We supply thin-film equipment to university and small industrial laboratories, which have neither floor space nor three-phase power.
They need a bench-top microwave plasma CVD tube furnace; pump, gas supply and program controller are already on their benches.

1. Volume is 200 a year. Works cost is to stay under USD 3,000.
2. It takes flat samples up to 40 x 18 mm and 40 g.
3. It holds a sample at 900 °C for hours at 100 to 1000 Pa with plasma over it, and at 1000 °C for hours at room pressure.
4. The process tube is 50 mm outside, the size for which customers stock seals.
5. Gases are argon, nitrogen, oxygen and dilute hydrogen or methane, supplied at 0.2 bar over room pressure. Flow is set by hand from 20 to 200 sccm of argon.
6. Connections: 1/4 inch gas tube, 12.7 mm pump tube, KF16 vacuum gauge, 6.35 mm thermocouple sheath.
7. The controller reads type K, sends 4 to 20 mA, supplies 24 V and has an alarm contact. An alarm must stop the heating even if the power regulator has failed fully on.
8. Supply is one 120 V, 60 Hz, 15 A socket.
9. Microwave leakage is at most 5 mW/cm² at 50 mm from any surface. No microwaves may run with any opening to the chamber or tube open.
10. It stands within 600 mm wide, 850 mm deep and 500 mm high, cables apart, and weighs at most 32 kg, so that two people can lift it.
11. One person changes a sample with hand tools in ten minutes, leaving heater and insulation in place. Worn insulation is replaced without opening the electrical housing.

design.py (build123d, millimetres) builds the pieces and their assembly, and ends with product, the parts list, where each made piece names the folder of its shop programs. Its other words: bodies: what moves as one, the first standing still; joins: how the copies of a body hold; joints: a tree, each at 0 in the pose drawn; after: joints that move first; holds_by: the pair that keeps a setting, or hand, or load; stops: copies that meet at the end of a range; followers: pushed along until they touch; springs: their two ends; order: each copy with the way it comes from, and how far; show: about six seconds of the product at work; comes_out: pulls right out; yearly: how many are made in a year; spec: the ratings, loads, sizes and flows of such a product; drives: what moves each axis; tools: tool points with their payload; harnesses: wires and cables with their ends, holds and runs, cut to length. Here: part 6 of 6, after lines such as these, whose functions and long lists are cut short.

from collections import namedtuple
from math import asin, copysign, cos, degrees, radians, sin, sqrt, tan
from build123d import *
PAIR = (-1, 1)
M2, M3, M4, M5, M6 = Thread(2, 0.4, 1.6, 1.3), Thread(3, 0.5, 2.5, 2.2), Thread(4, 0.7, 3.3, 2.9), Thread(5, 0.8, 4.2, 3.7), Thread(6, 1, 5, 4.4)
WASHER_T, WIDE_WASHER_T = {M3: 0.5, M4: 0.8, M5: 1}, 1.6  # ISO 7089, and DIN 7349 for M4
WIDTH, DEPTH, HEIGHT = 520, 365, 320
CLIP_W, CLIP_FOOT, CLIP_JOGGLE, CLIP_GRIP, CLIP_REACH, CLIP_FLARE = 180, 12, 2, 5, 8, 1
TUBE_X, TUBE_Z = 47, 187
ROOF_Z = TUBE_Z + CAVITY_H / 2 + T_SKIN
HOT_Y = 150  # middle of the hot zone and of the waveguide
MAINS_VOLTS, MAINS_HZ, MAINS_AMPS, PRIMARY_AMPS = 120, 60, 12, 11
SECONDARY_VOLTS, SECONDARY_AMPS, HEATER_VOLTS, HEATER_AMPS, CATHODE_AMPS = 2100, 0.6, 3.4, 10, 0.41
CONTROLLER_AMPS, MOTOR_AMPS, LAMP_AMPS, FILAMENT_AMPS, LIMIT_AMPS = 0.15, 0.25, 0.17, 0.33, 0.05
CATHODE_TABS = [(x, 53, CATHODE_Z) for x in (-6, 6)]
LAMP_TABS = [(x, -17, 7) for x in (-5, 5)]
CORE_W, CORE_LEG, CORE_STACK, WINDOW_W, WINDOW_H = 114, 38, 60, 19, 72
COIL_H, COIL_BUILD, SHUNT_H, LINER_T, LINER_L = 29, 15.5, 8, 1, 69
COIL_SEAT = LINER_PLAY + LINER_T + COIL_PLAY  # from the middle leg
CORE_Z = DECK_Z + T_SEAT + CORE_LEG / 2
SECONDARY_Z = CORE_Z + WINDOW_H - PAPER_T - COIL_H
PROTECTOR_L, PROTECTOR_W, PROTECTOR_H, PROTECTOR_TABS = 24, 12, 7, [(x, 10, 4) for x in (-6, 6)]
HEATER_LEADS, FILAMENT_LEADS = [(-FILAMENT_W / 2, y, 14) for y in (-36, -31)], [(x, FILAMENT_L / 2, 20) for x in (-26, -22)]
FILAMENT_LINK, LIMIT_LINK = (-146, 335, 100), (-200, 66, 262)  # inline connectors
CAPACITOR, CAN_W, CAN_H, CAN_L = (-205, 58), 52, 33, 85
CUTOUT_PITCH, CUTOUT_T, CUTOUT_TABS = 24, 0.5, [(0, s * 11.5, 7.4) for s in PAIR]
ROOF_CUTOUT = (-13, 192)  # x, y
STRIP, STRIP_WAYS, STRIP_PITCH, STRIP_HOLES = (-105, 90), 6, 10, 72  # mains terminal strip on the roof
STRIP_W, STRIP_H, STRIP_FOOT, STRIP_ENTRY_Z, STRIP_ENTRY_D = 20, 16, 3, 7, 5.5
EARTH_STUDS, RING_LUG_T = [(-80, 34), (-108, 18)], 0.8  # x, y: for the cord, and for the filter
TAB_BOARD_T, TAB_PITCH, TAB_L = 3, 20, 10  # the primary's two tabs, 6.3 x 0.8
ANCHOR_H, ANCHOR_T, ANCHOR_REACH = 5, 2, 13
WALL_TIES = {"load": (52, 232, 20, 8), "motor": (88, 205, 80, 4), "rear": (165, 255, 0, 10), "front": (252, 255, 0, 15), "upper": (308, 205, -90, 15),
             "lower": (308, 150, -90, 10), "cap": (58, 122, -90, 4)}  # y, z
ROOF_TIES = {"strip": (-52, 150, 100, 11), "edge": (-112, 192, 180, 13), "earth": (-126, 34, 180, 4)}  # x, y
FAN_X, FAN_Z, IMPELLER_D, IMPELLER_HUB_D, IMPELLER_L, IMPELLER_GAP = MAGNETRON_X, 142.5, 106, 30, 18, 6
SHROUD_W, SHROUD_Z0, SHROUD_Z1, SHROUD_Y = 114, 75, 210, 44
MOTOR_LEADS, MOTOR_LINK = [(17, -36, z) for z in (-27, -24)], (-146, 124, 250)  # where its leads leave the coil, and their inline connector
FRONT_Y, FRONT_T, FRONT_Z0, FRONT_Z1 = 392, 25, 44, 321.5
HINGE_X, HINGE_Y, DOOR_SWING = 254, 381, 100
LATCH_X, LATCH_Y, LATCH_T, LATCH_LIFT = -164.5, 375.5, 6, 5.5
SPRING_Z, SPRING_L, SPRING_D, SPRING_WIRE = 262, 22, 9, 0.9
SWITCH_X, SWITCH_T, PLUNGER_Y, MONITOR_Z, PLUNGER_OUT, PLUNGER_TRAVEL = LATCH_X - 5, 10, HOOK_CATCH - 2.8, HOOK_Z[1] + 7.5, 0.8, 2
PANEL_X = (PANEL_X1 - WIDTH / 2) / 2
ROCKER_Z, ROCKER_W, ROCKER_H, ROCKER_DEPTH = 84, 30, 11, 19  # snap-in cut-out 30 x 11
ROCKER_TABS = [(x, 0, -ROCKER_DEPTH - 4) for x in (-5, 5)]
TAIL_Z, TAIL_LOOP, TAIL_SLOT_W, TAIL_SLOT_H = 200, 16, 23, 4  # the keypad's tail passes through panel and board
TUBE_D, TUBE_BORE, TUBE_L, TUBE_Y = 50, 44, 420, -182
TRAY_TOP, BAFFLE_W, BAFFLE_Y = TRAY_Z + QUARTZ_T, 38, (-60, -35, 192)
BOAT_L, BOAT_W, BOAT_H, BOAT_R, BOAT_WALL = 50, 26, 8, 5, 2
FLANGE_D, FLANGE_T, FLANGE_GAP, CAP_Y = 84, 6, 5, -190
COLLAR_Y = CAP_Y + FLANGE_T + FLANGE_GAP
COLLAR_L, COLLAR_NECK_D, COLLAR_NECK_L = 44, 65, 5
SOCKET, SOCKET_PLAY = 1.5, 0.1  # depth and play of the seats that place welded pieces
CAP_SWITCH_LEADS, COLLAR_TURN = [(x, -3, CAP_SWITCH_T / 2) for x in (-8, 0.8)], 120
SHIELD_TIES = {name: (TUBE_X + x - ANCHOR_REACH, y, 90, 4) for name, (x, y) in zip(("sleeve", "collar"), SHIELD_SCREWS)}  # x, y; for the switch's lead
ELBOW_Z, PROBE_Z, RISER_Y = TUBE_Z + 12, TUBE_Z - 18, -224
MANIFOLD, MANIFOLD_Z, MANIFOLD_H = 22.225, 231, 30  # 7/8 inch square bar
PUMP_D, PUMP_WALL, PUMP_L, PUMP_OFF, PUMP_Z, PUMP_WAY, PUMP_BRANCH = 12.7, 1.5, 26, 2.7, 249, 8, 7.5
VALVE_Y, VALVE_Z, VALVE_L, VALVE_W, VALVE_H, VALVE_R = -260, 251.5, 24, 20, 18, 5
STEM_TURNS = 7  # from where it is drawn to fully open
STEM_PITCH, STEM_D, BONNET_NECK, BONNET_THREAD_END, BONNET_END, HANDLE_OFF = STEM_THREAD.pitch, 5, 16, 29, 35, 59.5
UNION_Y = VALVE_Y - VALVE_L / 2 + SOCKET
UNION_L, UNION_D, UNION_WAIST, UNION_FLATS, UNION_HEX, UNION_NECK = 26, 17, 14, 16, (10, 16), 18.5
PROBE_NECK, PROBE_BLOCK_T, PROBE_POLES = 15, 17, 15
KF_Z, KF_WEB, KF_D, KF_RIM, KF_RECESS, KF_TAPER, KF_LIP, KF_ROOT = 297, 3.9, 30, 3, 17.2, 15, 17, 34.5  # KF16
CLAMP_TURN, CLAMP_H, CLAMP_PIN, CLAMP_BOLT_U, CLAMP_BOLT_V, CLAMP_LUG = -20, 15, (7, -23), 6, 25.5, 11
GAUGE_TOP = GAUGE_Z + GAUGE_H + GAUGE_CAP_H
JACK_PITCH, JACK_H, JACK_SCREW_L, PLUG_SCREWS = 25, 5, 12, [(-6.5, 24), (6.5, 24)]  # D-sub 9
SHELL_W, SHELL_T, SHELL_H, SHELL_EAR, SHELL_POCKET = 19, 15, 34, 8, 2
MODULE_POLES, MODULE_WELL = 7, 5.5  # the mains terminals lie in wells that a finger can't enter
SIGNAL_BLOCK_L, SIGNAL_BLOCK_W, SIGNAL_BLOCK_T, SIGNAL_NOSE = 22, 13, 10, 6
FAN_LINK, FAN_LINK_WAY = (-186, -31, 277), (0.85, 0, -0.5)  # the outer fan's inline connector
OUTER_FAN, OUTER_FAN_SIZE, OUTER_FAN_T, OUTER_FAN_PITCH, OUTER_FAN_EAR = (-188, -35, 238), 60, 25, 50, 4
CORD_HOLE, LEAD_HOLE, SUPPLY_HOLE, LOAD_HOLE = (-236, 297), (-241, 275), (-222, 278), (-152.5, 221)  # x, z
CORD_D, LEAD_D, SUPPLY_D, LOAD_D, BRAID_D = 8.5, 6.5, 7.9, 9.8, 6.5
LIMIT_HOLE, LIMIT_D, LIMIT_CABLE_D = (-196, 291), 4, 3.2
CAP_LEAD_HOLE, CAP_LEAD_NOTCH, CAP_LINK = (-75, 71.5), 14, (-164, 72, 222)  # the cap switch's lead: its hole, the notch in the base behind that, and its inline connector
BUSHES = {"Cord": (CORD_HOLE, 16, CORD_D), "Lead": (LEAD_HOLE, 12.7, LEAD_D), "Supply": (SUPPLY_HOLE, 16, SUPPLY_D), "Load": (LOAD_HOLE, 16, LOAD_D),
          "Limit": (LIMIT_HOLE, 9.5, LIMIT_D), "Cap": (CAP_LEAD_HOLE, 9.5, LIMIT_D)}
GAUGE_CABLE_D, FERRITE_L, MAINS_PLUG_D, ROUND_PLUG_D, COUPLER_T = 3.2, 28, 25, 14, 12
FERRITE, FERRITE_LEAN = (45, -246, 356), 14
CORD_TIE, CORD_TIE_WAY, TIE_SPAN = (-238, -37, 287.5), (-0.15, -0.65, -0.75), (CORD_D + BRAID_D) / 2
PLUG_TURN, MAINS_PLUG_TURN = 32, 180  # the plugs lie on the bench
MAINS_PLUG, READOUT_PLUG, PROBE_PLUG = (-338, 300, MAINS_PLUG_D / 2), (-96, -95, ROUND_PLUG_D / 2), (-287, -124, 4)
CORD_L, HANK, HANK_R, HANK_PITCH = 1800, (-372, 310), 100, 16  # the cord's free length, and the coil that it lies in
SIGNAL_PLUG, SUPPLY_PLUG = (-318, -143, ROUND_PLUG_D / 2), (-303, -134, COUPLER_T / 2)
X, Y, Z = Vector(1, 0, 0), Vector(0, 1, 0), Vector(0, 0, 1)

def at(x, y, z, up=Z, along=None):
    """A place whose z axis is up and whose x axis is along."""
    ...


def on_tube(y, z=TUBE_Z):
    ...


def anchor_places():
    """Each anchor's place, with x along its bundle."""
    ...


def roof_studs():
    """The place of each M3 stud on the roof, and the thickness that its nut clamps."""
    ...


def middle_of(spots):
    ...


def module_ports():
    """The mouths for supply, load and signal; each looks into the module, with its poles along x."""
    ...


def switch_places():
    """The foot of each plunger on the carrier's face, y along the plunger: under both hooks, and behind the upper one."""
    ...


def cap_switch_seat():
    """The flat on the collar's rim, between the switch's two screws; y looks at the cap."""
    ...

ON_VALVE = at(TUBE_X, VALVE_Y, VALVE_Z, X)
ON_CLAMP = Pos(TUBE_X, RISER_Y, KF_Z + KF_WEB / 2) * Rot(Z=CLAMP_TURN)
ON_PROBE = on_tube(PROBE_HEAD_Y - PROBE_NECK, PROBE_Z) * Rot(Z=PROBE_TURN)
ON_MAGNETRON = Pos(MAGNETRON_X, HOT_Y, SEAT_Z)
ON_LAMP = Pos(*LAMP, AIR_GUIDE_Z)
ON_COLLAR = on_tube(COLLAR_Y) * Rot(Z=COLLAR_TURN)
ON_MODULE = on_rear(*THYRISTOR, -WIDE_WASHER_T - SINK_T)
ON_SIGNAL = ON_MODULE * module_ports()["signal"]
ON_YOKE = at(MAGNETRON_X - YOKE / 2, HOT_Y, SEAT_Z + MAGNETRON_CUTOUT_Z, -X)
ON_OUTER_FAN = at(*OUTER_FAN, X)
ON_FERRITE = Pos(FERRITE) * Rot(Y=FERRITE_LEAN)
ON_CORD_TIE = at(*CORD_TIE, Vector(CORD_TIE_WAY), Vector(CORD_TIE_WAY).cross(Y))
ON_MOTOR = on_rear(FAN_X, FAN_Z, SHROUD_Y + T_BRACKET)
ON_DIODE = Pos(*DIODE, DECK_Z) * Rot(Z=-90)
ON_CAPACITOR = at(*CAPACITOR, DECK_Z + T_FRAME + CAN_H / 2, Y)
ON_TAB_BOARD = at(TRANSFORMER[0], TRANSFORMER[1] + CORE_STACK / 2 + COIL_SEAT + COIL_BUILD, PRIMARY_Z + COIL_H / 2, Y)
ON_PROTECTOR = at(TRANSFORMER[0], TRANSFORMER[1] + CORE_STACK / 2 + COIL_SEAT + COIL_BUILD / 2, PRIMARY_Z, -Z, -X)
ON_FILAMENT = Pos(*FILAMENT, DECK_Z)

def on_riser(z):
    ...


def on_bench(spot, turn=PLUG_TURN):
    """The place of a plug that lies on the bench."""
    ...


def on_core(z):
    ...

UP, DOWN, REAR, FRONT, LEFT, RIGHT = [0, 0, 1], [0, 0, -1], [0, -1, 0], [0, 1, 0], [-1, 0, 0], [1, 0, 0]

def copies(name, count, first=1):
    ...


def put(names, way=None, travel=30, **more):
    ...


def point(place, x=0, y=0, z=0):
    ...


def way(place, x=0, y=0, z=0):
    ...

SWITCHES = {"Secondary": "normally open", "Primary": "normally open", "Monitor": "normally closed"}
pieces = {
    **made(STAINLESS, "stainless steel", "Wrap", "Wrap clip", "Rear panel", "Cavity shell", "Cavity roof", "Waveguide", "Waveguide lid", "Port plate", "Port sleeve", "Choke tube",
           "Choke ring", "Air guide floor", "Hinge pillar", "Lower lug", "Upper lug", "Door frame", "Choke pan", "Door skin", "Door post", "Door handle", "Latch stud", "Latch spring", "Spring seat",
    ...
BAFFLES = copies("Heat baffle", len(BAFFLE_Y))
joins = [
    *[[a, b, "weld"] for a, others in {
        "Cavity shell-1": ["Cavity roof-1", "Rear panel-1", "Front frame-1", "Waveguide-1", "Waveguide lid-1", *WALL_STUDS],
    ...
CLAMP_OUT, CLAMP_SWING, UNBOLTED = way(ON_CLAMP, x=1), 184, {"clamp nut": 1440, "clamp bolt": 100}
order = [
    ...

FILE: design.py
    {"group": "transformer", "steps": [
        put("Core-1"), put("Core liner-1", DOWN, 80),
        {"group": "secondary", "steps": [put("Secondary winding-1"), put("Coil wrap-3", RIGHT), put("Coil wrap-4", LEFT)]}, put("@secondary", DOWN, 80), put(copies("Core shunt", 2), DOWN, 50),
        {"group": "primary", "steps": [put("Primary winding-1"), put("Coil wrap-1", RIGHT), put("Coil wrap-2", LEFT)]}, put("@primary", DOWN, 40),
        {"group": "yoke", "steps": [put("Core yoke-1"), put("Transformer foot-1", DOWN)]}, put("@yoke", DOWN),
        {"group": "tab board", "steps": [put("Tab board-1"), put(copies("Winding tab", 2), FRONT)]}, put("@tab board", FRONT), put("Winding protector-1", FRONT)]},
    put("@transformer", path=[[0, 0, 15], [-130, 0, 0]]), put(copies("Transformer washer", 2), path=[[0, 0, 15], [-40, 0, 0]]),
    put(copies("Transformer screw", 2), path=[[0, 0, 25], [-40, 0, 0]]),
    *[put(f"Transformer {name}-{k}", path=[[0, 0, 10], [0, 16 * side, 0], [-102, 0, 0], [0, 0, 15], [-40, 0, 0]]) for name in ("washer", "screw") for k, side in zip((3, 4), PAIR)],
    {"group": "capacitor", "steps": [put("Capacitor-1"), put("Capacitor strap-1", REAR)]}, put("@capacitor", path=[[0, 0, 15], [-110, 0, 0]]), put("Strap screw-1", UP),
    put("RF gasket-1", UP),
    {"group": "magnetron", "steps": [put(["Magnetron-1", "Magnetron bushing-1"]), put("Magnetron cutout-1", LEFT), put(copies("Cutout screw", 2), LEFT)]},
    put("@magnetron", UP, 190), put(copies("Magnetron washer", 4), UP), put(copies("Magnetron screw", 4), UP),
    {"group": "air guide", "steps": [put("Air guide-1"), put("Air guide floor-1", DOWN)]}, put("@air guide", LEFT, 130), put(copies("Guide nut", 2), LEFT),
    put(["Lamp holder-1", "Lamp bulb-1"], path=[[0, 0, 56], [-120, 0, 0]]), put("Lamp screw-1", UP),
    {"group": "fan", "steps": [
        put("Motor bracket-1"), put(["Fan motor-1", "Fan shaft-1"], FRONT), put(copies("Motor screw", 2), REAR), put("Impeller-1", REAR), put("Hub ring-1", REAR),
        put("Fan shroud-1", REAR), put(copies("Motor bracket screw", 2), FRONT, 45), put("Fan duct-1", FRONT, 45), put(copies("Duct screw", 4), FRONT, 70),
        put("Filter board-1", UP), put(copies("Filter screw", 2), UP)]},
    put("@fan", path=[[0, 5, 0], [-130, 0, 0]]), put("Shroud screw-1", REAR), put("Duct nozzle-1", UP, 190), put("Nozzle screw-1", UP),
    put(["Cavity cutout-1", "Terminal strip-1", *copies("Earth washer", 2), *copies("Tie anchor", len(ROOF_TIES), len(WALL_TIES) + 1)], UP), put(copies("Roof nut", len(roof_studs())), UP),
    put([f"{name} bush-1" for name in BUSHES if name != "Cap"], REAR), put(copies("Earth nut", 2), UP),
    put(copies("Sink washer", 2), REAR), put("Heat sink-1", REAR, 60), put("Thyristor module-1", REAR, 60), put(copies("Thyristor screw", 2), REAR, 60),
    put("Cable tie-1", REAR), put("Signal block-1", LEFT, 12), put("Thyristor cover-1", REAR),
    put("Cord hood-1", REAR), put("Hood screw-1", REAR, 45),
    {"group": "wrap", "steps": [put("Wrap-1"), put(copies("Wrap clip", 2), DOWN), put("Wrap clip-3", RIGHT), put("Wrap clip-4", LEFT)]},
    put("@wrap", path=[[0, -CLIP_REACH - 1, 0], [0, 0, 290]]), put([*copies("Wrap screw", 2), *copies("Corner screw", 2)], REAR),
    # Tube and seals
    put("Process tube-1", REAR, 430), put("Tube seal-1", REAR), put("Seal spacer-1", REAR), put("Tube seal-2", REAR),
    {"group": "sled", "steps": [put("Sled tray-1"), put(BAFFLES, UP), put("Injector-1", REAR, 300), put("Sample boat-1", path=[[0, 0, 4], [40, 0, 0]])]}, put("@sled", REAR, 420),
    # Gas head
    {"group": "gas head", "steps": [
        put("Manifold-1"), put("Riser pipe-1", DOWN), put("Gas lance-1", DOWN, 60), put("Elbow pipe-1", FRONT, 80), put("Gauge adaptor-1", UP), put("Pump stub-1", LEFT),
        {"group": "cap", "steps": [put("Flange cap-1"), put("Probe port-1", REAR)]}, put("@cap", FRONT, 70),
        {"group": "valve", "steps": [put("Valve body-1"), put("Valve nipple-1", FRONT), put("Valve bonnet-1", RIGHT), put("Inlet union-1", REAR)]}, put("@valve", REAR),
        put("Valve seat-1", RIGHT, 40), put("Lock nut-1", RIGHT), put("Valve stem-1", RIGHT, 45),
        put("Bonnet seal-1", RIGHT, 40), put("Packing washer-1", RIGHT, 40), put("Stem seal-1", RIGHT, 40),
        put("Packing nut-1", RIGHT, 50), put("Valve handle-1", RIGHT), put("Valve handle screw-1", UP), put("Inlet ferrule-1", REAR), put("Inlet nut-1", REAR),
        put("Probe seal-1", REAR), put("Probe ferrule-1", REAR), put("Probe nut-1", REAR), put("Tube cushion-1", FRONT)]},
    put("@gas head", REAR, 40), put(copies("Flange washer", 3), REAR), put(copies("Flange washer", 3, 4), REAR), put(copies("Flange screw", 3), REAR),
    put("Brace-1", [-0.37, -0.93, -0.045], 28), put("Brace screw-1", REAR),
    put(["Thermocouple-1", "Thermocouple block-1", "Plus terminal-1", "Minus terminal-1"], REAR, 385),
    {"group": "centring ring", "steps": [put("Centring ring-1"), put("Gauge seal-1", UP)]}, put("@centring ring", UP),
    put(["Gauge-1", "Gauge housing-1", "Gauge cap-1", "Gauge socket-1"], UP),
    {"group": "clamp", "steps": [put("Bolt jaw-1"), put("Clamp link-1", way(ON_CLAMP, y=-1)), put("Clamp bolt-1", way(ON_CLAMP, y=1)), put(["Clamp pin-1", "Clamp pin-3"], UP)]},
    put("@clamp", way(ON_CLAMP, x=-1)), put("Clamp jaw-1", CLAMP_OUT), put("Clamp pin-2", UP, 20), put("Clamp nut-1", CLAMP_OUT),
    put(["Gauge plug-1", *copies("Plug screw", 2)], UP), put(copies("Jack screw", 2), UP, 40),
    # The moulded plugs and the ferrite come on their cables
    put(["Mains plug-1", "Signal plug-1", "Supply plug-1", "Probe plug-1", "Readout plug-1", "Ferrite-1"], REAR),
]


def on_strip(first, ways=2, side=-1):
    """Ferrules in one side of the terminal strip, from that way on."""
    middle = first - 1 + (ways - STRIP_WAYS) / 2
    entry = [STRIP[0] + side * STRIP_W / 2, STRIP[1] + middle * STRIP_PITCH, ROOF_Z + STRIP_ENTRY_Z]
    return {"on": "Terminal strip-1", "by": "ferrule", "at": entry, "out": [side, 0, 0], "row": FRONT, "pitch": STRIP_PITCH}


def on_tabs(name, by, place, out, *spots):
    """Wire ends at these spots of a piece, pin 1 first; out and the spots are in the piece's coordinates."""
    return {"on": name, "by": by, "at": point(place, *middle_of(spots)), "out": way(place, *out), "pins": {str(k): point(place, *spot) for k, spot in enumerate(spots, 1)}}


def on_switch(name, by, out):
    return on_tabs(f"{name} switch-1", by, switch_places()[list(SWITCHES).index(name)], out, (-30, -4, 5), (-30, -11, 5))


def on_secondary():
    """The winding's outer end, which leaves one of its rear corners."""
    corner = on_core(SECONDARY_Z + 8) * Pos(CORE_LEG / 2, -CORE_STACK / 2) * Rot(Z=30)
    return on_tabs("Secondary winding-1", "lead", corner, -Y, (0, -COIL_SEAT - COIL_BUILD, 0))


def on_primary(k):
    side = PAIR[k - 1]
    return on_tabs(f"Winding tab-{k}", "flag 6.3", ON_TAB_BOARD, X * side, (side * TAB_PITCH / 2, 4 * side, TAB_BOARD_T + TAB_L - 3))


def on_protector(k):
    return on_tabs("Winding protector-1", "spade 4.8", ON_PROTECTOR, Y, PROTECTOR_TABS[k - 1])


def on_capacitor(x):
    return on_tabs("Capacitor-1", "spade 4.8", ON_CAPACITOR, Z, (x, 0, CAN_L + 8.5))


def on_earth(k):
    return {"on": f"Earth stud-{k}", "by": "ring M4", "at": [*EARTH_STUDS[k - 1], ROOF_Z + WASHER_T[M4]], "out": LEFT, "row": UP}


def ties(*names):
    places, sizes = anchor_places(), {**WALL_TIES, **ROOF_TIES, **SHIELD_TIES}
    return {f"{name} tie": {"tie": f"Tie anchor-{list(places).index(name) + 1}", "at": point(places[name], z=ANCHOR_H + sizes[name][3] / 2), "along": way(places[name], x=1)}
            for name in names}


def in_bush(name):
    x, z = BUSHES[name][0]
    return {"by": f"{name} bush-1", "at": [x, 1.5, z], "along": FRONT}


def on_module(port):
    place = ON_MODULE * module_ports()[port]
    return {"on": "Thyristor module-1", "by": "ferrule", "at": point(place), "out": way(place, z=-1), "row": way(place, x=1), "pitch": MODULE_POLES}


def on_link(spot, along, side, mate, across=RIGHT, housing="JST VH 2"):
    """One half of an inline connector."""
    return {"by": housing, "at": list(spot), "out": [side * v for v in along], "row": across, "mates": mate}


def on_plug(name, spot, turn=PLUG_TURN):
    return {"on": name, "by": "mould", "at": list(spot), "out": way(on_bench(spot, turn), z=-1), "after": name}


def curve(*points, steps=4):
    """Points along a smooth line through the given ones."""
    line, count = Spline(*[tuple(p) for p in points]), steps * (len(points) - 1)
    return [[round(v, 1) for v in line @ (k / count)] for k in range(count + 1)]


def cord_coil():
    """Points of the mains cord's spiral on the bench, from the inside out."""
    return [point(Pos(*HANK, CORD_D / 2) * Rot(Z=turn), HANK_R - HANK_PITCH * turn / 360) for turn in range(585, -1, -45)]


LOAD, HEAVY, LIGHT, HIGH_VOLTAGE = "AWG12 silicone 600 V", "AWG14 silicone 600 V", "AWG20 silicone", "AWG16 silicone 10 kV"
LINE, NEUTRAL, FINE = f"{HEAVY} black", f"{HEAVY} white", "AWG22 silicone 600 V"

# Supplies: 120 V 60 Hz, 12 A by the mains cord, fused with 15 A on the filter board; 2100 V 0.6 A from the transformer, which is wound to draw at most 11 A,
# and 3.4 V 10 A from the filament transformer to the magnetron;
# 12 V 0.25 A and 5 V on the control board; 24 V from the controller to the gauge and the outer fan, 0.1 A each.
# Line: cord, filter board, mains switch, magnetron cut-out, cavity cut-out, primary door switch, power relay, thyristor module, winding protector, transformer
# (Mains loom, Module supply, Module load, Protector link). A cut-out that opens leaves the fans running.
# The mains switch is also the stop: it drops the transformer, both fans and the controller.
# Neutral returns by the secondary door switch. The monitor switch blows the fuse if the door opens with the primary switch stuck.
# The control board senses the door on the line behind the primary switch. It feeds the controller, fused with 1 A, and by its fan relay lamp, inner fan and filament, fused with 1.6 A.
# So the filament has its full voltage before the power relay closes, and at every setting of the thyristor (Mains loom, Motor lead, Filament lead).
# Terminal strip, line first: 1 and 2 controller, 3 and 4 to the thyristor module, 5 and 6 from it.
# The controller reads the thermocouple and the gauge, and sets the module by 4 to 20 mA (Controller bundle, Gauge cable).
# Its alarm contact lies in the power relay's coil circuit: too much heat, a broken probe or a pulled plug drops the transformer, even with the thyristor shorted.
# The cap switch lies in series with that contact, so the relay can't close while the flange cap is off its stop (Cap lead).
harnesses = [
    {"name": "Mains cord", "after": "Cord bush-1",
     "ends": {"plug": on_plug("Mains plug-1", MAINS_PLUG, MAINS_PLUG_TURN), "jacket": {"by": "strip", "at": [CORD_HOLE[0], 26, CORD_HOLE[1]], "along": FRONT},
              "filter": {"board": "Filter board-1", "ref": "J1", "out": FRONT}, "earth": on_earth(1)},
     "holds": {"bush": in_bush("Cord"), **ties("earth")},
     "runs": [["plug", CORD_L, *curve((-342, 268, 10), (-372, 242, 5), *cord_coil(), (-290, 200, 5), (-340, 110, 5), (-375, 30, 5), (-362, -28, 5), (-322, -54, 16), (-280, -62, 54),
                                      (-256, -60, 105), (-249, -58, 150), (-247, -55, 195), (-244, -50, 245), steps=2),
               *[point(ON_CORD_TIE, z=z) for z in (5, -5)], "bush", 24.5, "jacket"],
              {"via": ["jacket", 148, [-246, 70, 288], [-245, 98, 255], [-236, 92, 228], "filter"], "cover": "sleeve"},
              ["jacket", 150, [-222, 56, 304], [-196, 56, 306], [-170, 36, 300], "earth tie", 37, "earth"]],
     "cables": [{"kind": "3x2.5 grey cable", "d": CORD_D, "from": "plug", "to": "jacket",
                 "cores": [["L_IN", "1", "1", "black", MAINS_AMPS], ["N_IN", "2", "2", "white", MAINS_AMPS], ["PE", "3", "3", "green", 0]]}],
     "wires": [["L_IN", "jacket.1", "filter.2", "2.5 mm2 black", MAINS_AMPS], ["N_IN", "jacket.2", "filter.1", "2.5 mm2 white", MAINS_AMPS], ["PE", "jacket.3", "earth.1", "2.5 mm2 green"]]},
    {"name": "Filter earth", "after": "Cord bush-1",
     "ends": {"filter": {"board": "Filter board-1", "ref": "J3"}, "earth": on_earth(2)},
     "runs": [["filter", 125, [-172, 26, 270], [-150, 37, 292], "earth"]],
     "wires": [["PE", "filter.1", "earth.1", "0.75 mm2 green-yellow"]]},
    {"name": "Mains loom", "after": "Cord bush-1",
     "ends": {"filter": {"board": "Filter board-1", "ref": "J2", "out": FRONT}, "strip": on_strip(1, STRIP_WAYS, 1),
              "relay": {"board": "Control board-1", "ref": "J1", "out": DOWN},
              **{name: {"board": "Control board-1", "ref": ref, "keyed": f"{colour} housing"}
                 for name, ref, colour in (("supply", "J2", "white"), ("controller", "J3", "blue"), ("fans", "J4", "red"))},
              "magnetron": on_tabs("Magnetron cutout-1", "flag 6.3", ON_YOKE, -X, *CUTOUT_TABS),
              **{name: on_tabs("Cavity cutout-1", "flag 6.3", Pos(*ROOF_CUTOUT, ROOF_Z), -X, tab) for name, tab in zip(("cavity in", "cavity out"), CUTOUT_TABS)},
              "rocker": on_tabs("Mains switch-1", "spade 6.3", at(PANEL_X, FRONT_Y, ROCKER_Z, Y), -Z, *ROCKER_TABS),
              "primary": on_switch("Primary", "spade 4.8", -X), "monitor": on_switch("Monitor", "spade 4.8", -X), "secondary": on_switch("Secondary", "flag 4.8", Z),
              "protector": on_protector(1), "finish": on_primary(2), "filament": on_link(FILAMENT_LINK, UP, 1, "Filament lead.link", FRONT),
              "limit": {"board": "Control board-1", "ref": "J7"}, "alarm": on_link(LIMIT_LINK, FRONT, 1, "Controller bundle.alarm", housing="JST SM 2"),
              "motor": on_link(MOTOR_LINK, FRONT, 1, "Motor lead.link"), "lamp": on_tabs("Lamp holder-1", "spade 4.8", ON_LAMP, -Y, *LAMP_TABS),
              **{name: {"by": "splice", "at": [x, 322, 172], "along": LEFT} for name, x in (("neutral splice", -180), ("door splice", -195), ("line splice", -210))}},
     "holds": {**ties("rear", "front", "upper", "lower", "strip", "edge"), "fork": {"at": [-178, 112, 250], "along": [0.6, 0.7, 0.3]}},
     "runs": [["filter", 54, "fork", 70, "rear tie", 88, "front tie", 90, "upper tie", 56, "lower tie"],
              ["magnetron", 145, [-246, 116, 190], [-222, 100, 228], "fork"], ["motor", 38, "rear tie"], ["alarm", 46, "fork"],
              {"via": ["lamp", 110, [-157, 190, 226], [-150, 200, 250], "front tie"], "cover": "sleeve"},
              ["strip", 84, "strip tie", 85, "edge tie", 130, [-155, 196, 294], [-166, 210, 274], "front tie"], ["cavity in", 98, "edge tie"], ["cavity out", 98, "edge tie"],
              ["front tie", 95, "primary"], ["front tie", 140, [-160, 285, 280], [-164, 312, 311], "monitor"],
              ["lower tie", 49, "secondary"], ["lower tie", 130, [-150, 314, 105], [-166, 332, 74], [-184, 334, 65], "protector"], ["lower tie", 101, [-146, 308, 100], "finish"],
              ["lower tie", 60, "filament"],
              ["upper tie", 58, "neutral splice", 15, "door splice", 15, "line splice"],
              ["line splice", 70, "fans"], ["line splice", 80, "supply"], ["line splice", 90, "controller"], ["line splice", 90, [-226, 330, 186], [-206, 345, 206], "limit"],
              ["line splice", 145, [-232, 316, 150], [-222, 325, 95], "rocker"], ["line splice", 115, [-222, 328, 150], [-204, 345, 120], [-202, 368, 122], "relay"]],
     "wires": [["L", "filter.1", "rocker.1", LINE, MAINS_AMPS],
               ["L_ON", "rocker.2", "line splice.1", LINE, MAINS_AMPS], ["L_ON", "line splice.1", "supply.1", "AWG16 silicone black", 1],
               ["L_ON", "line splice.1", "magnetron.1", LINE, PRIMARY_AMPS], ["L_COOL", "magnetron.2", "cavity in.1", LINE, PRIMARY_AMPS],
               ["L_READY", "cavity out.1", "primary.1", LINE, PRIMARY_AMPS],
               *[["L_DOOR", "door splice.1", end, f"{HEAVY} brown", amps] for end, amps in (("primary.2", PRIMARY_AMPS), ("relay.2", PRIMARY_AMPS), ("monitor.1", 0))],
               ["L_SAFE", "relay.1", "strip.3", f"{HEAVY} orange", PRIMARY_AMPS], ["N_SAFE", "secondary.2", "strip.4", f"{HEAVY} grey", PRIMARY_AMPS],
               ["L_LOAD", "strip.5", "protector.1", f"{HEAVY} red", PRIMARY_AMPS], ["N_LOAD", "strip.6", "finish.1", f"{HEAVY} blue", PRIMARY_AMPS],
               *[["N", "neutral splice.1", end, NEUTRAL, amps] for end, amps in (("filter.2", MAINS_AMPS), ("secondary.1", PRIMARY_AMPS), ("monitor.2", 0))],
               ["N", "neutral splice.1", "supply.2", "AWG16 silicone white", 1],
               ["L_CTL", "controller.1", "strip.1", f"{LIGHT} black", CONTROLLER_AMPS], ["N", "controller.2", "strip.2", f"{LIGHT} white", CONTROLLER_AMPS],
               ["L_FAN", "fans.1", "lamp.1", f"{LIGHT} yellow", MOTOR_AMPS + LAMP_AMPS], ["N", "fans.2", "lamp.2", f"{LIGHT} white", MOTOR_AMPS + LAMP_AMPS],
               ["L_FAN", "lamp.1", "motor.1", f"{LIGHT} yellow", MOTOR_AMPS], ["N", "lamp.2", "motor.2", f"{LIGHT} white", MOTOR_AMPS],
               ["L_FAN", "fans.1", "filament.1", f"{LIGHT} yellow", FILAMENT_AMPS], ["N", "fans.2", "filament.2", f"{LIGHT} white", FILAMENT_AMPS]],
     "cables": [{"kind": "2x0.22 sheathed silicone cable", "d": LIMIT_CABLE_D, "from": "limit", "to": "alarm",
                 "cores": [["+12V", "2", "1", "violet", LIMIT_AMPS], ["LIMIT", "1", "2", "pink", LIMIT_AMPS]]}]},
    {"name": "Protector link", "after": "Winding protector-1",
     "ends": {"protector": on_protector(2), "start": on_primary(1)},
     "runs": [["protector", 75, [-212, 334, 66], [-230, 324, 78], "start"]],
     "wires": [["L_WINDING", "protector.1", "start.1", f"{HEAVY} red", PRIMARY_AMPS]]},
    {"name": "Filament lead", "after": "Cord bush-1",
     "ends": {"transformer": on_tabs("Filament transformer-1", "lead", ON_FILAMENT, Y, *FILAMENT_LEADS), "link": on_link(FILAMENT_LINK, UP, -1, "Mains loom.filament", FRONT)},
     "runs": [{"via": ["transformer", 105, [-116, 312, 60], [-138, 333, 62], "link"], "cover": "sleeve"}],
     "wires": [["L_FAN", "transformer.1", "link.1", f"{LIGHT} yellow", FILAMENT_AMPS], ["N", "transformer.2", "link.2", f"{LIGHT} white", FILAMENT_AMPS]]},
    {"name": "Motor lead", "after": "Cord bush-1",
     "ends": {"motor": on_tabs("Fan motor-1", "lead", ON_MOTOR, X, *MOTOR_LEADS), "link": {**on_link(MOTOR_LINK, FRONT, -1, "Mains loom.motor"), "fitted_in_place": True}},
     "holds": ties("motor"),
     "runs": [{"via": ["motor", 140, [-152, 71, 106.5], [-140, 73, 120], [-141, 82, 170], "motor tie"], "cover": "sleeve"}, ["motor tie", 65, [-143, 96, 240], "link"]],
     "wires": [["L_FAN", "motor.1", "link.1", f"{LIGHT} yellow", MOTOR_AMPS], ["N", "motor.2", "link.2", f"{LIGHT} white", MOTOR_AMPS]]},

    # Half-wave doubler: the secondary charges the capacitor through the diode, and both together drive the cathode to -4 kV
    {"name": "Cathode leads", "after": "Lamp screw-1",
     "ends": {"heater": on_tabs("Filament transformer-1", "lead", ON_FILAMENT, -X, *HEATER_LEADS),
              "magnetron": on_tabs("Magnetron bushing-1", "spade 6.3", ON_MAGNETRON, Y, *CATHODE_TABS), "capacitor": on_capacitor(-14.5)},
     "holds": {"fork": {"at": [-240, 201, 135], "along": UP}},
     "runs": [{"via": ["heater", 178, [-208, 202, 58], [-238, 204, 82], "fork"], "cover": "ties"}, ["capacitor", 105, [-238, 194, 85], "fork"],
              {"via": ["fork", 170, [-242, 204, 200], [-234, 222, 232], [-212, 238, 230], "magnetron"], "cover": "ties"}],
     "wires": [["CATHODE", "heater.1", "magnetron.1", f"{HIGH_VOLTAGE} red", HEATER_AMPS], ["HEATER", "heater.2", "magnetron.2", f"{HIGH_VOLTAGE} red", HEATER_AMPS],
               ["CATHODE", "capacitor.1", "magnetron.1", f"{HIGH_VOLTAGE} red", CATHODE_AMPS]]},
    {"name": "Secondary lead", "after": "Magnetron screw-1",
     "ends": {"finish": on_secondary(), "capacitor": on_capacitor(14.5)},
     "runs": [["finish", 95, [-168, 198, 95], [-180, 190, 66], "capacitor"]],
     "wires": [["HV", "finish.1", "capacitor.1", f"{HIGH_VOLTAGE} white", SECONDARY_AMPS]]},
    {"name": "Secondary return", "after": "@yoke",
     "ends": {"start": {"on": "Secondary winding-1", "by": "lead", "at": point(on_core(SECONDARY_Z + COIL_H), -12, -CORE_STACK / 2 - 5), "out": UP},
              "core": {"on": "Core-1", "by": "weld", "at": point(on_core(CORE_Z + WINDOW_H + 12), 12, -CORE_STACK / 2), "out": REAR}},
     "runs": [["start", 34, "core"]],
     "wires": [["PE", "start.1", "core.1", "AWG20 PTFE black", SECONDARY_AMPS]]},
    {"name": "Diode lead", "after": "Strap screw-1",
     "ends": {"diode": on_tabs("Diode-1", "lead", ON_DIODE, -Y, (0, -34, 3.75)), "capacitor": on_capacitor(-7.5)},
     "runs": [["diode", 37, "capacitor"]],
     "wires": [["CATHODE", "diode.1", "capacitor.1", "AWG20 silicone 10 kV black", CATHODE_AMPS]]},
    {"name": "Keypad tail", "after": "Board screw-1",
     "ends": {"keypad": {"on": "Keypad-1", "by": "lead", "at": [PANEL_X, FRONT_Y, TAIL_Z], "out": REAR, "row": RIGHT}, "board": {"board": "Control board-1", "ref": "J5"}},
     "runs": [["keypad", 62, [PANEL_X, DEPTH, TAIL_Z], [PANEL_X, DEPTH - 12, TAIL_Z + TAIL_LOOP / 2], "board"]],
     "cables": [{"kind": "ribbon 8-way", "from": "keypad", "to": "board",
                 "cores": [[f"{'ROW' if k < 4 else 'COL'}{k % 4 + 1}", str(k + 1), str(k + 1), "grey", 0] for k in range(8)]}]},
    {"name": "Fan lead", "after": "Thyristor screw-1",
     "ends": {"fan": {"on": "Outer fan-1", "by": "lead", "at": point(ON_OUTER_FAN, -17, -27.5), "out": RIGHT}, "link": on_link(FAN_LINK, FAN_LINK_WAY, 1, "Controller bundle.fan", FRONT)},
     "runs": [{"via": ["fan", 150, [-181, -42, 206], [-183, -16, 205], [-184, -3, 216], [-184, -3, 264], [-172, -16, 269], "link"], "cover": "sleeve"}],
     "wires": [["fan+", "fan.1", "link.1", "AWG22 black PTFE", 0.1], ["fan-", "fan.2", "link.2", "AWG22 black PTFE", 0.1]]},
    {"name": "Cap lead", "after": "Cap bush-1",
     "ends": {"switch": on_tabs("Cap switch-1", "lead", ON_COLLAR * cap_switch_seat(), -Y, *CAP_SWITCH_LEADS),
              "link": {**on_link(CAP_LINK, RIGHT, 1, "Controller bundle.cap", FRONT, "Micro-Fit 2"), "fitted_in_place": True}},
     "holds": {"bush": in_bush("Cap"), **ties("collar", "sleeve", "cap")},
     "runs": [{"via": ["switch", 40, "collar tie", 111, "sleeve tie", 149, [-25, -26, 145], [-60, -28, 100], [-73, -20, 76], "bush",
                       148, [-90, 40, 68], [-130, 58, 72], [-141, 58, 100], "cap tie", 120, "link"], "cover": "sleeve"}],
     "wires": [["+12V", "link.1", "switch.1", f"{FINE} violet", LIMIT_AMPS], ["CAP_SHUT", "switch.2", "link.2", f"{FINE} grey", LIMIT_AMPS]]},
    {"name": "Controller bundle", "after": "Signal block-1",
     "ends": {"strip": on_strip(1), "fan": on_link(FAN_LINK, FAN_LINK_WAY, -1, "Fan lead.link", FRONT),
              "alarm": {**on_link(LIMIT_LINK, FRONT, -1, "Mains loom.alarm", housing="JST SM 2"), "fitted_in_place": True},
              "cap": {**on_link(CAP_LINK, RIGHT, -1, "Cap lead.link", FRONT, "Micro-Fit 2"), "fitted_in_place": True},
              "module": {"on": "Thyristor module-1", "drawn": "Signal block-1", "by": "pluggable 5.08 2", "at": point(ON_SIGNAL, SIGNAL_BLOCK_W / 2, 0, -SIGNAL_BLOCK_L / 2),
                         "out": LEFT, "exit": [-0.6, 0, 0.8]},
              "probe": {"on": "Thermocouple block-1", "by": "screw", "at": point(ON_PROBE, -13.5, 0, PROBE_BLOCK_T + 2), "out": way(ON_PROBE, x=-1), "row": way(ON_PROBE, y=1),
                        "pitch": PROBE_POLES, "after": "Probe plug-1"},
              "supply": on_plug("Supply plug-1", SUPPLY_PLUG), "signal": on_plug("Signal plug-1", SIGNAL_PLUG), "input": on_plug("Probe plug-1", PROBE_PLUG)},
     "holds": {"bush": in_bush("Lead"), "limit bush": in_bush("Limit"), "cord tie": {"at": point(ON_CORD_TIE, TIE_SPAN), "along": way(ON_CORD_TIE, z=1)},
               "fork": {"at": [-196, 28, 282], "along": [0, 0.8, -0.6]}, "upper": {"at": [-291, -37, 113], "along": [-0.27, -0.23, -0.94]}, "lower": {"at": [-316, -92, 22], "along": [0.1, -0.85, -0.5]}},
     "runs": [["strip", 150, [-150, 69, 294], [-200, 56, 286], [-235, 30, 277], "bush", 208,
               [-256, -22, 274], [-278, -25, 258], [-286, -27, 228], [-282, -28, 190], "upper"],
              {"via": ["module", 108, [-172, -32, 301], [-208, -20, 301], "cord tie", 187, [-240, -42, 260], [-254, -38, 226], [-270, -32, 186], "upper"], "cover": "braid"},
              {"via": ["fan", 58, [-203, -30, 288], [-221, -26, 293], "cord tie"], "cover": "braid"},
              {"via": ["alarm", 35, "fork", 30, "limit bush", 65, [-203, -13, 295], [-220, -21, 298], "cord tie"], "cover": "braid"},
              {"via": ["cap", 95, [-196, 66, 236], [-190, 44, 262], "fork"], "cover": "sleeve"},
              # The thermocouple's lead has a service loop, which lets the probe be drawn right out of the tube
              {"via": ["probe", 735, *curve((19, -259, 186), (18, -269, 203), (37, -290, 212), (70, -312, 209), (92, -332, 214), (94, -345, 228), (78, -344, 240), (49, -318, 234),
                                            (15, -282, 229), (-22, -222, 225), (-70, -147, 209), (-117, -82, 200), (-157, -53, 202), (-196, -48, 198), (-231, -46, 178), (-274, -41, 137)),
                       "upper"], "dressed": True},
              {"via": ["upper", 116, [-305, -50, 73], "lower"], "cover": "white ties"},
              ["lower", 49, "supply"], {"via": ["lower", 56, "signal"], "cover": "braid"}, ["lower", 51.5, "input"]],
     "wires": [["set+", "module.1", "signal.1", "1 mm2 grey", 0.02], ["set-", "module.2", "signal.2", "1 mm2 black", 0.02],
               ["fan+", "signal.3", "fan.1", f"{FINE} brown", 0.1], ["fan-", "signal.4", "fan.2", f"{FINE} black", 0.1],
               ["+12V", "alarm.1", "cap.1", f"{FINE} violet", LIMIT_AMPS], ["CAP_SHUT", "cap.2", "signal.5", f"{FINE} grey", LIMIT_AMPS],
               ["LIMIT", "alarm.2", "signal.6", f"{FINE} pink", LIMIT_AMPS]],
     "cables": [{"kind": "2x0.75 black cable", "d": LEAD_D, "from": "supply", "to": "strip",
                 "cores": [["L_CTL", "1", "1", "black", CONTROLLER_AMPS], ["N", "2", "2", "white", CONTROLLER_AMPS]]},
                {"kind": "2x0.22 brown thermocouple cable", "d": 2.8, "from": "probe", "to": "input", "cores": [["K+", "1", "1", "white", 0], ["K-", "2", "2", "grey", 0]]}]},
    {"name": "Module supply", "after": "Thyristor screw-1",
     "ends": {"module": on_module("supply"), "strip": on_strip(3)},
     "holds": {"bush": in_bush("Supply")},
     "runs": [{"via": ["module", 106, *curve((-160, -24, 278), (-180, -19, 279), (-200, -21, 283), (-215, -19, 281), (-221, -10, 278)), "bush"], "cover": "braid", "dressed": True},
              {"via": ["bush", 148, [-216, 36, 274], [-190, 72, 278], [-150, 88, 293], "strip"], "cover": "braid"}],
     "wires": [["L_SAFE", "module.1", "strip.1", LINE, PRIMARY_AMPS], ["N_SAFE", "module.2", "strip.2", NEUTRAL, PRIMARY_AMPS]]},
    {"name": "Module load", "after": "Thyristor screw-1",
     "ends": {"module": on_module("load"), "strip": on_strip(5)},
     "holds": {"bush": in_bush("Load"), **ties("load")},
     "runs": [{"via": ["module", 255, *curve((-56, -46, 246), (-55, -76, 232), (-68, -102, 226), (-94, -108, 219), (-122, -96, 213), (-148, -62, 213), (-152, -26, 220)), "bush"],
               "cover": "braid", "dressed": True},
              {"via": ["bush", 55, "load tie"], "cover": "braid"}, ["load tie", 142, [-160, 88, 254], [-174, 106, 280], [-152, 110, 294], "strip"]],
     "wires": [["L_LOAD", "module.1", "strip.1", f"{LOAD} black", PRIMARY_AMPS], ["N_LOAD", "module.2", "strip.2", f"{LOAD} white", PRIMARY_AMPS]]},
    {"name": "Gauge cable",
     "ends": {"gauge": {"on": "Gauge socket-1", "drawn": "Gauge plug-1", "by": "D-sub 9", "at": point(on_riser(GAUGE_TOP + JACK_H + SHELL_H)), "out": UP,
                        "exit": [0.55, -0.45, 0.7]},
              "plug": on_plug("Readout plug-1", READOUT_PLUG, PLUG_TURN + 180)},
     "holds": {"ferrite": {"by": "Ferrite-1", "at": list(FERRITE), "along": way(ON_FERRITE, z=-1)}},
     "runs": [{"via": ["gauge", 107, *curve((54, -229.5, 435), (62, -236, 433), (66.5, -241.5, 423), (65, -245, 408), (58, -246, 390)), "ferrite"], "dressed": True},
              ["ferrite", 425, [36, -256, 311], [28, -250, 262], [18, -237, 220], [-5, -212, 162], [-29, -182, 102], [-62, -140, 45], "plug"]],
     "cables": [{"kind": "4x0.14 black cable", "d": GAUGE_CABLE_D, "from": "gauge", "to": "plug",
                 "cores": [["+24V", "3", "1", "brown", 0.1], ["0V", "4", "2", "blue", 0.1], ["pressure", "5", "3", "white", 0], ["common", "8", "4", "black", 0]]}]},
]

product = {
    "name": "Microwave plasma CVD tube furnace",
    "yearly": 200,
    "pieces": pieces,
    "bodies": {
        "cabinet": [],
        "door": ["Door frame-1", "Screen film-1", "Choke pan-1", "Choke cover-1", "Door skin-1", "Window tape-1", "Door window-1", "Door handle-1", "Spring seat-1", "Latch spring-1",
                 "Lower lug-1", "Upper lug-1", *copies("Door post", 4), *copies("Door screw", 4), *copies("Door handle screw", 2), *copies("Hinge pin", 2),
                 *copies("Latch stud", 2), *copies("Latch washer", 2), *copies("Latch screw", 2)],
        "latch": ["Latch slider-1", "Latch knob-1"],
        "needle": ["Valve stem-1", "Valve handle-1", "Valve handle screw-1"],
        "impeller": ["Fan shaft-1", "Impeller-1", "Hub ring-1"],
        "outer rotor": ["Outer fan rotor-1"],
        "clamp bolt": ["Clamp bolt-1"],
        "clamp nut": ["Clamp nut-1"],
        "clamp link": ["Clamp link-1"],
        "clamp jaw": ["Clamp jaw-1", "Clamp pin-2"],
        **{f"{name.lower()} plunger": [f"{name} plunger-1"] for name in SWITCHES},
    },
    "joins": joins,
    "joints": [
        {"name": "door", "type": "hinge", "on": "cabinet", "moves": "door", "at": [HINGE_X, HINGE_Y, TUBE_Z], "axis": DOWN, "range": [0, DOOR_SWING],
         "after": {"latch": LATCH_LIFT}, "holds_by": "hand"},
        {"name": "latch", "type": "slide", "on": "door", "moves": "latch", "at": [LATCH_X, LATCH_Y, TUBE_Z], "axis": UP, "range": [0, LATCH_LIFT]},
        {"name": "needle valve", "type": "screw", "on": "cabinet", "moves": "needle", "at": point(ON_VALVE), "axis": RIGHT, "pitch": STEM_PITCH, "range": [-360, 360 * STEM_TURNS],
         "holds_by": ["Stem seal-1", "Valve stem-1"]},
        {"name": "inner fan", "type": "hinge", "on": "cabinet", "moves": "impeller", "at": [FAN_X, SHROUD_Y, FAN_Z], "axis": REAR},
        {"name": "outer fan", "type": "hinge", "on": "cabinet", "moves": "outer rotor", "at": list(OUTER_FAN), "axis": LEFT},
        {"name": "clamp bolt", "type": "hinge", "on": "cabinet", "moves": "clamp bolt", "at": point(ON_CLAMP, -CLAMP_BOLT_U, CLAMP_BOLT_V), "axis": UP, "range": [0, 207],
         "after": {"clamp nut": UNBOLTED["clamp nut"]}, "holds_by": "hand"},
        {"name": "clamp nut", "type": "screw", "on": "clamp bolt", "moves": "clamp nut", "at": point(ON_CLAMP, y=CLAMP_BOLT_V), "axis": CLAMP_OUT, "pitch": M5.pitch,
         "range": [0, 4680], "comes_out": True},
        {"name": "clamp link", "type": "hinge", "on": "cabinet", "moves": "clamp link", "at": point(ON_CLAMP, -CLAMP_PIN[0], CLAMP_PIN[1]), "axis": DOWN, "range": [0, CLAMP_SWING],
         "after": {**UNBOLTED, "clamp jaw": 30}, "holds_by": "hand"},
        {"name": "clamp jaw", "type": "hinge", "on": "clamp link", "moves": "clamp jaw", "at": point(ON_CLAMP, *CLAMP_PIN), "axis": DOWN, "range": [0, CLAMP_SWING],
         "after": UNBOLTED, "holds_by": "hand"},
        *[{"name": f"{name.lower()} switch", "type": "slide", "on": "cabinet", "moves": f"{name.lower()} plunger", "at": point(place, z=5), "axis": way(place, y=1),
           "range": [0, PLUNGER_TRAVEL]} for name, place in zip(SWITCHES, switch_places())],
    ],
    "followers": [{"joint": f"{name.lower()} switch", "between": [f"{name} plunger-1", "Latch slider-1"], "toward": 1} for name in SWITCHES],
    "stops": [
        {"joint": "door", "at": 0, "between": ["Screen film-1", "Front frame-1"]},
        {"joint": "door", "at": DOOR_SWING, "between": ["Lower lug-1", "Hinge bracket-1"]},
        {"joint": "door", "at": DOOR_SWING, "between": ["Upper lug-1", "Hinge bracket-2"]},
        {"joint": "latch", "at": 0, "between": ["Latch slider-1", "Latch stud-1"]},
        {"joint": "latch", "at": LATCH_LIFT, "between": ["Latch slider-1", "Latch stud-1"]},
        {"joint": "needle valve", "at": -360, "between": ["Valve stem-1", "Valve seat-1"]},
        {"joint": "needle valve", "at": 360 * STEM_TURNS, "between": ["Valve stem-1", "Packing washer-1"]},
    ],
    "springs": [{"copy": "Latch spring-1", "from": ["door", [LATCH_X, LATCH_Y, SPRING_Z + SPRING_L]], "to": ["latch", [LATCH_X, LATCH_Y, SPRING_Z]]}],
    "drives": [
        {"joint": "inner fan", "by": ["Fan motor-1", "Fan shaft-1"], "rated": 0.012, "peak": 0.018, "speed": 17400, "brake": False},
        {"joint": "outer fan", "by": ["Outer fan-1", "Outer fan rotor-1"], "rated": 0.003, "peak": 0.005, "speed": 18000, "brake": False},
    ],
    "tools": [{"on": "Sample boat-1", "at": [TUBE_X, HOT_Y, TRAY_TOP + BOAT_WALL], "payload_kg": 0.05}],
    "harnesses": harnesses,
    "order": order,
    "show": [
        {"move": {"latch": LATCH_LIFT}, "seconds": 0.3},
        {"move": {"door": 90}, "seconds": 1.2},
        {"move": {"door": 0}, "seconds": 1.2},
        {"move": {"latch": 0}, "seconds": 0.3},
        {"move": {"needle valve": 810}, "seconds": 1.5},
        {"light": True, "seconds": 0.3},
        {"move": {"inner fan": 2160, "outer fan": 2160, "needle valve": 360}, "seconds": 2, "steady": True},
    ],
    "spec": {
        "grams": 24000,
        "size": [WIDTH, None, GAUGE_TOP + JACK_H + SHELL_H],
        "volts": MAINS_VOLTS, "watts": MAINS_VOLTS * MAINS_AMPS, "range_c": [20, 1200], "bar": 0.2,
        "mbar": 1.3e-5,
        "vacuum": ["Process tube-1", "Flange collar-1", "Flange cap-1", "Elbow pipe-1", "Riser pipe-1", "Manifold-1", "Gauge adaptor-1", "Probe port-1", "Pump stub-1"],
        "wetted": ["Process tube-1", "Injector-1", "Sled tray-1", *BAFFLES, "Sample boat-1", "Thermocouple-1", "Tube cushion-1", "Tube seal-2", "Probe seal-1", "Gauge seal-1",
                   "Gas lance-1", "Valve body-1", "Valve seat-1", "Valve stem-1", "Stem seal-1", "Bonnet seal-1", "Inlet union-1"],
        "hot": dict.fromkeys([*copies("Susceptor", 2), "Susceptor spacer-1", "Process tube-1", "Sled tray-1", "Injector-1", BAFFLES[-1], "Sample boat-1", "Thermocouple-1"], 1200),
        "loads": [{"in": "Process tube-1", "bar": 1}],
        "meets": ["Ar", "O2 plasma", "H2", "CH4"],
        "mates": [
            ["Gauge adaptor-1", "KF16 flange", point(on_riser(KF_Z)), UP],
            ["Centring ring-1", "KF16 ring"],
            ["Clamp jaw-1", "KF16 clamp", point(ON_CLAMP), UP],
            ["Flange collar-1", "quick coupling 50", point(on_tube(COLLAR_Y + COLLAR_L)), FRONT],
            ["Process tube-1", "tube 50", point(on_tube(TUBE_Y)), REAR],
            ["Probe port-1", "quick coupling 6.35", point(on_tube(CAP_Y + SOCKET, PROBE_Z)), FRONT],
            ["Pump stub-1", "tube 12.7", [TUBE_X - MANIFOLD / 2 + SOCKET - PUMP_L, RISER_Y + PUMP_OFF, PUMP_Z], LEFT],
            ["Inlet union-1", "compression fitting 1/4", point(on_tube(UNION_Y - UNION_L, VALVE_Z)), REAR],
        ],
        "flows": [{"of": "argon", "bar": 0.2, "in": point(on_tube(UNION_Y - UNION_L + 5, VALVE_Z)), "out": [TUBE_X - MANIFOLD / 2 - PUMP_L + 5, RISER_Y + PUMP_OFF, PUMP_Z],
                   "open": {"needle valve": 360 * STEM_TURNS}, "shut": {"needle valve": -360}, "bore": 1.5}],
    },
}
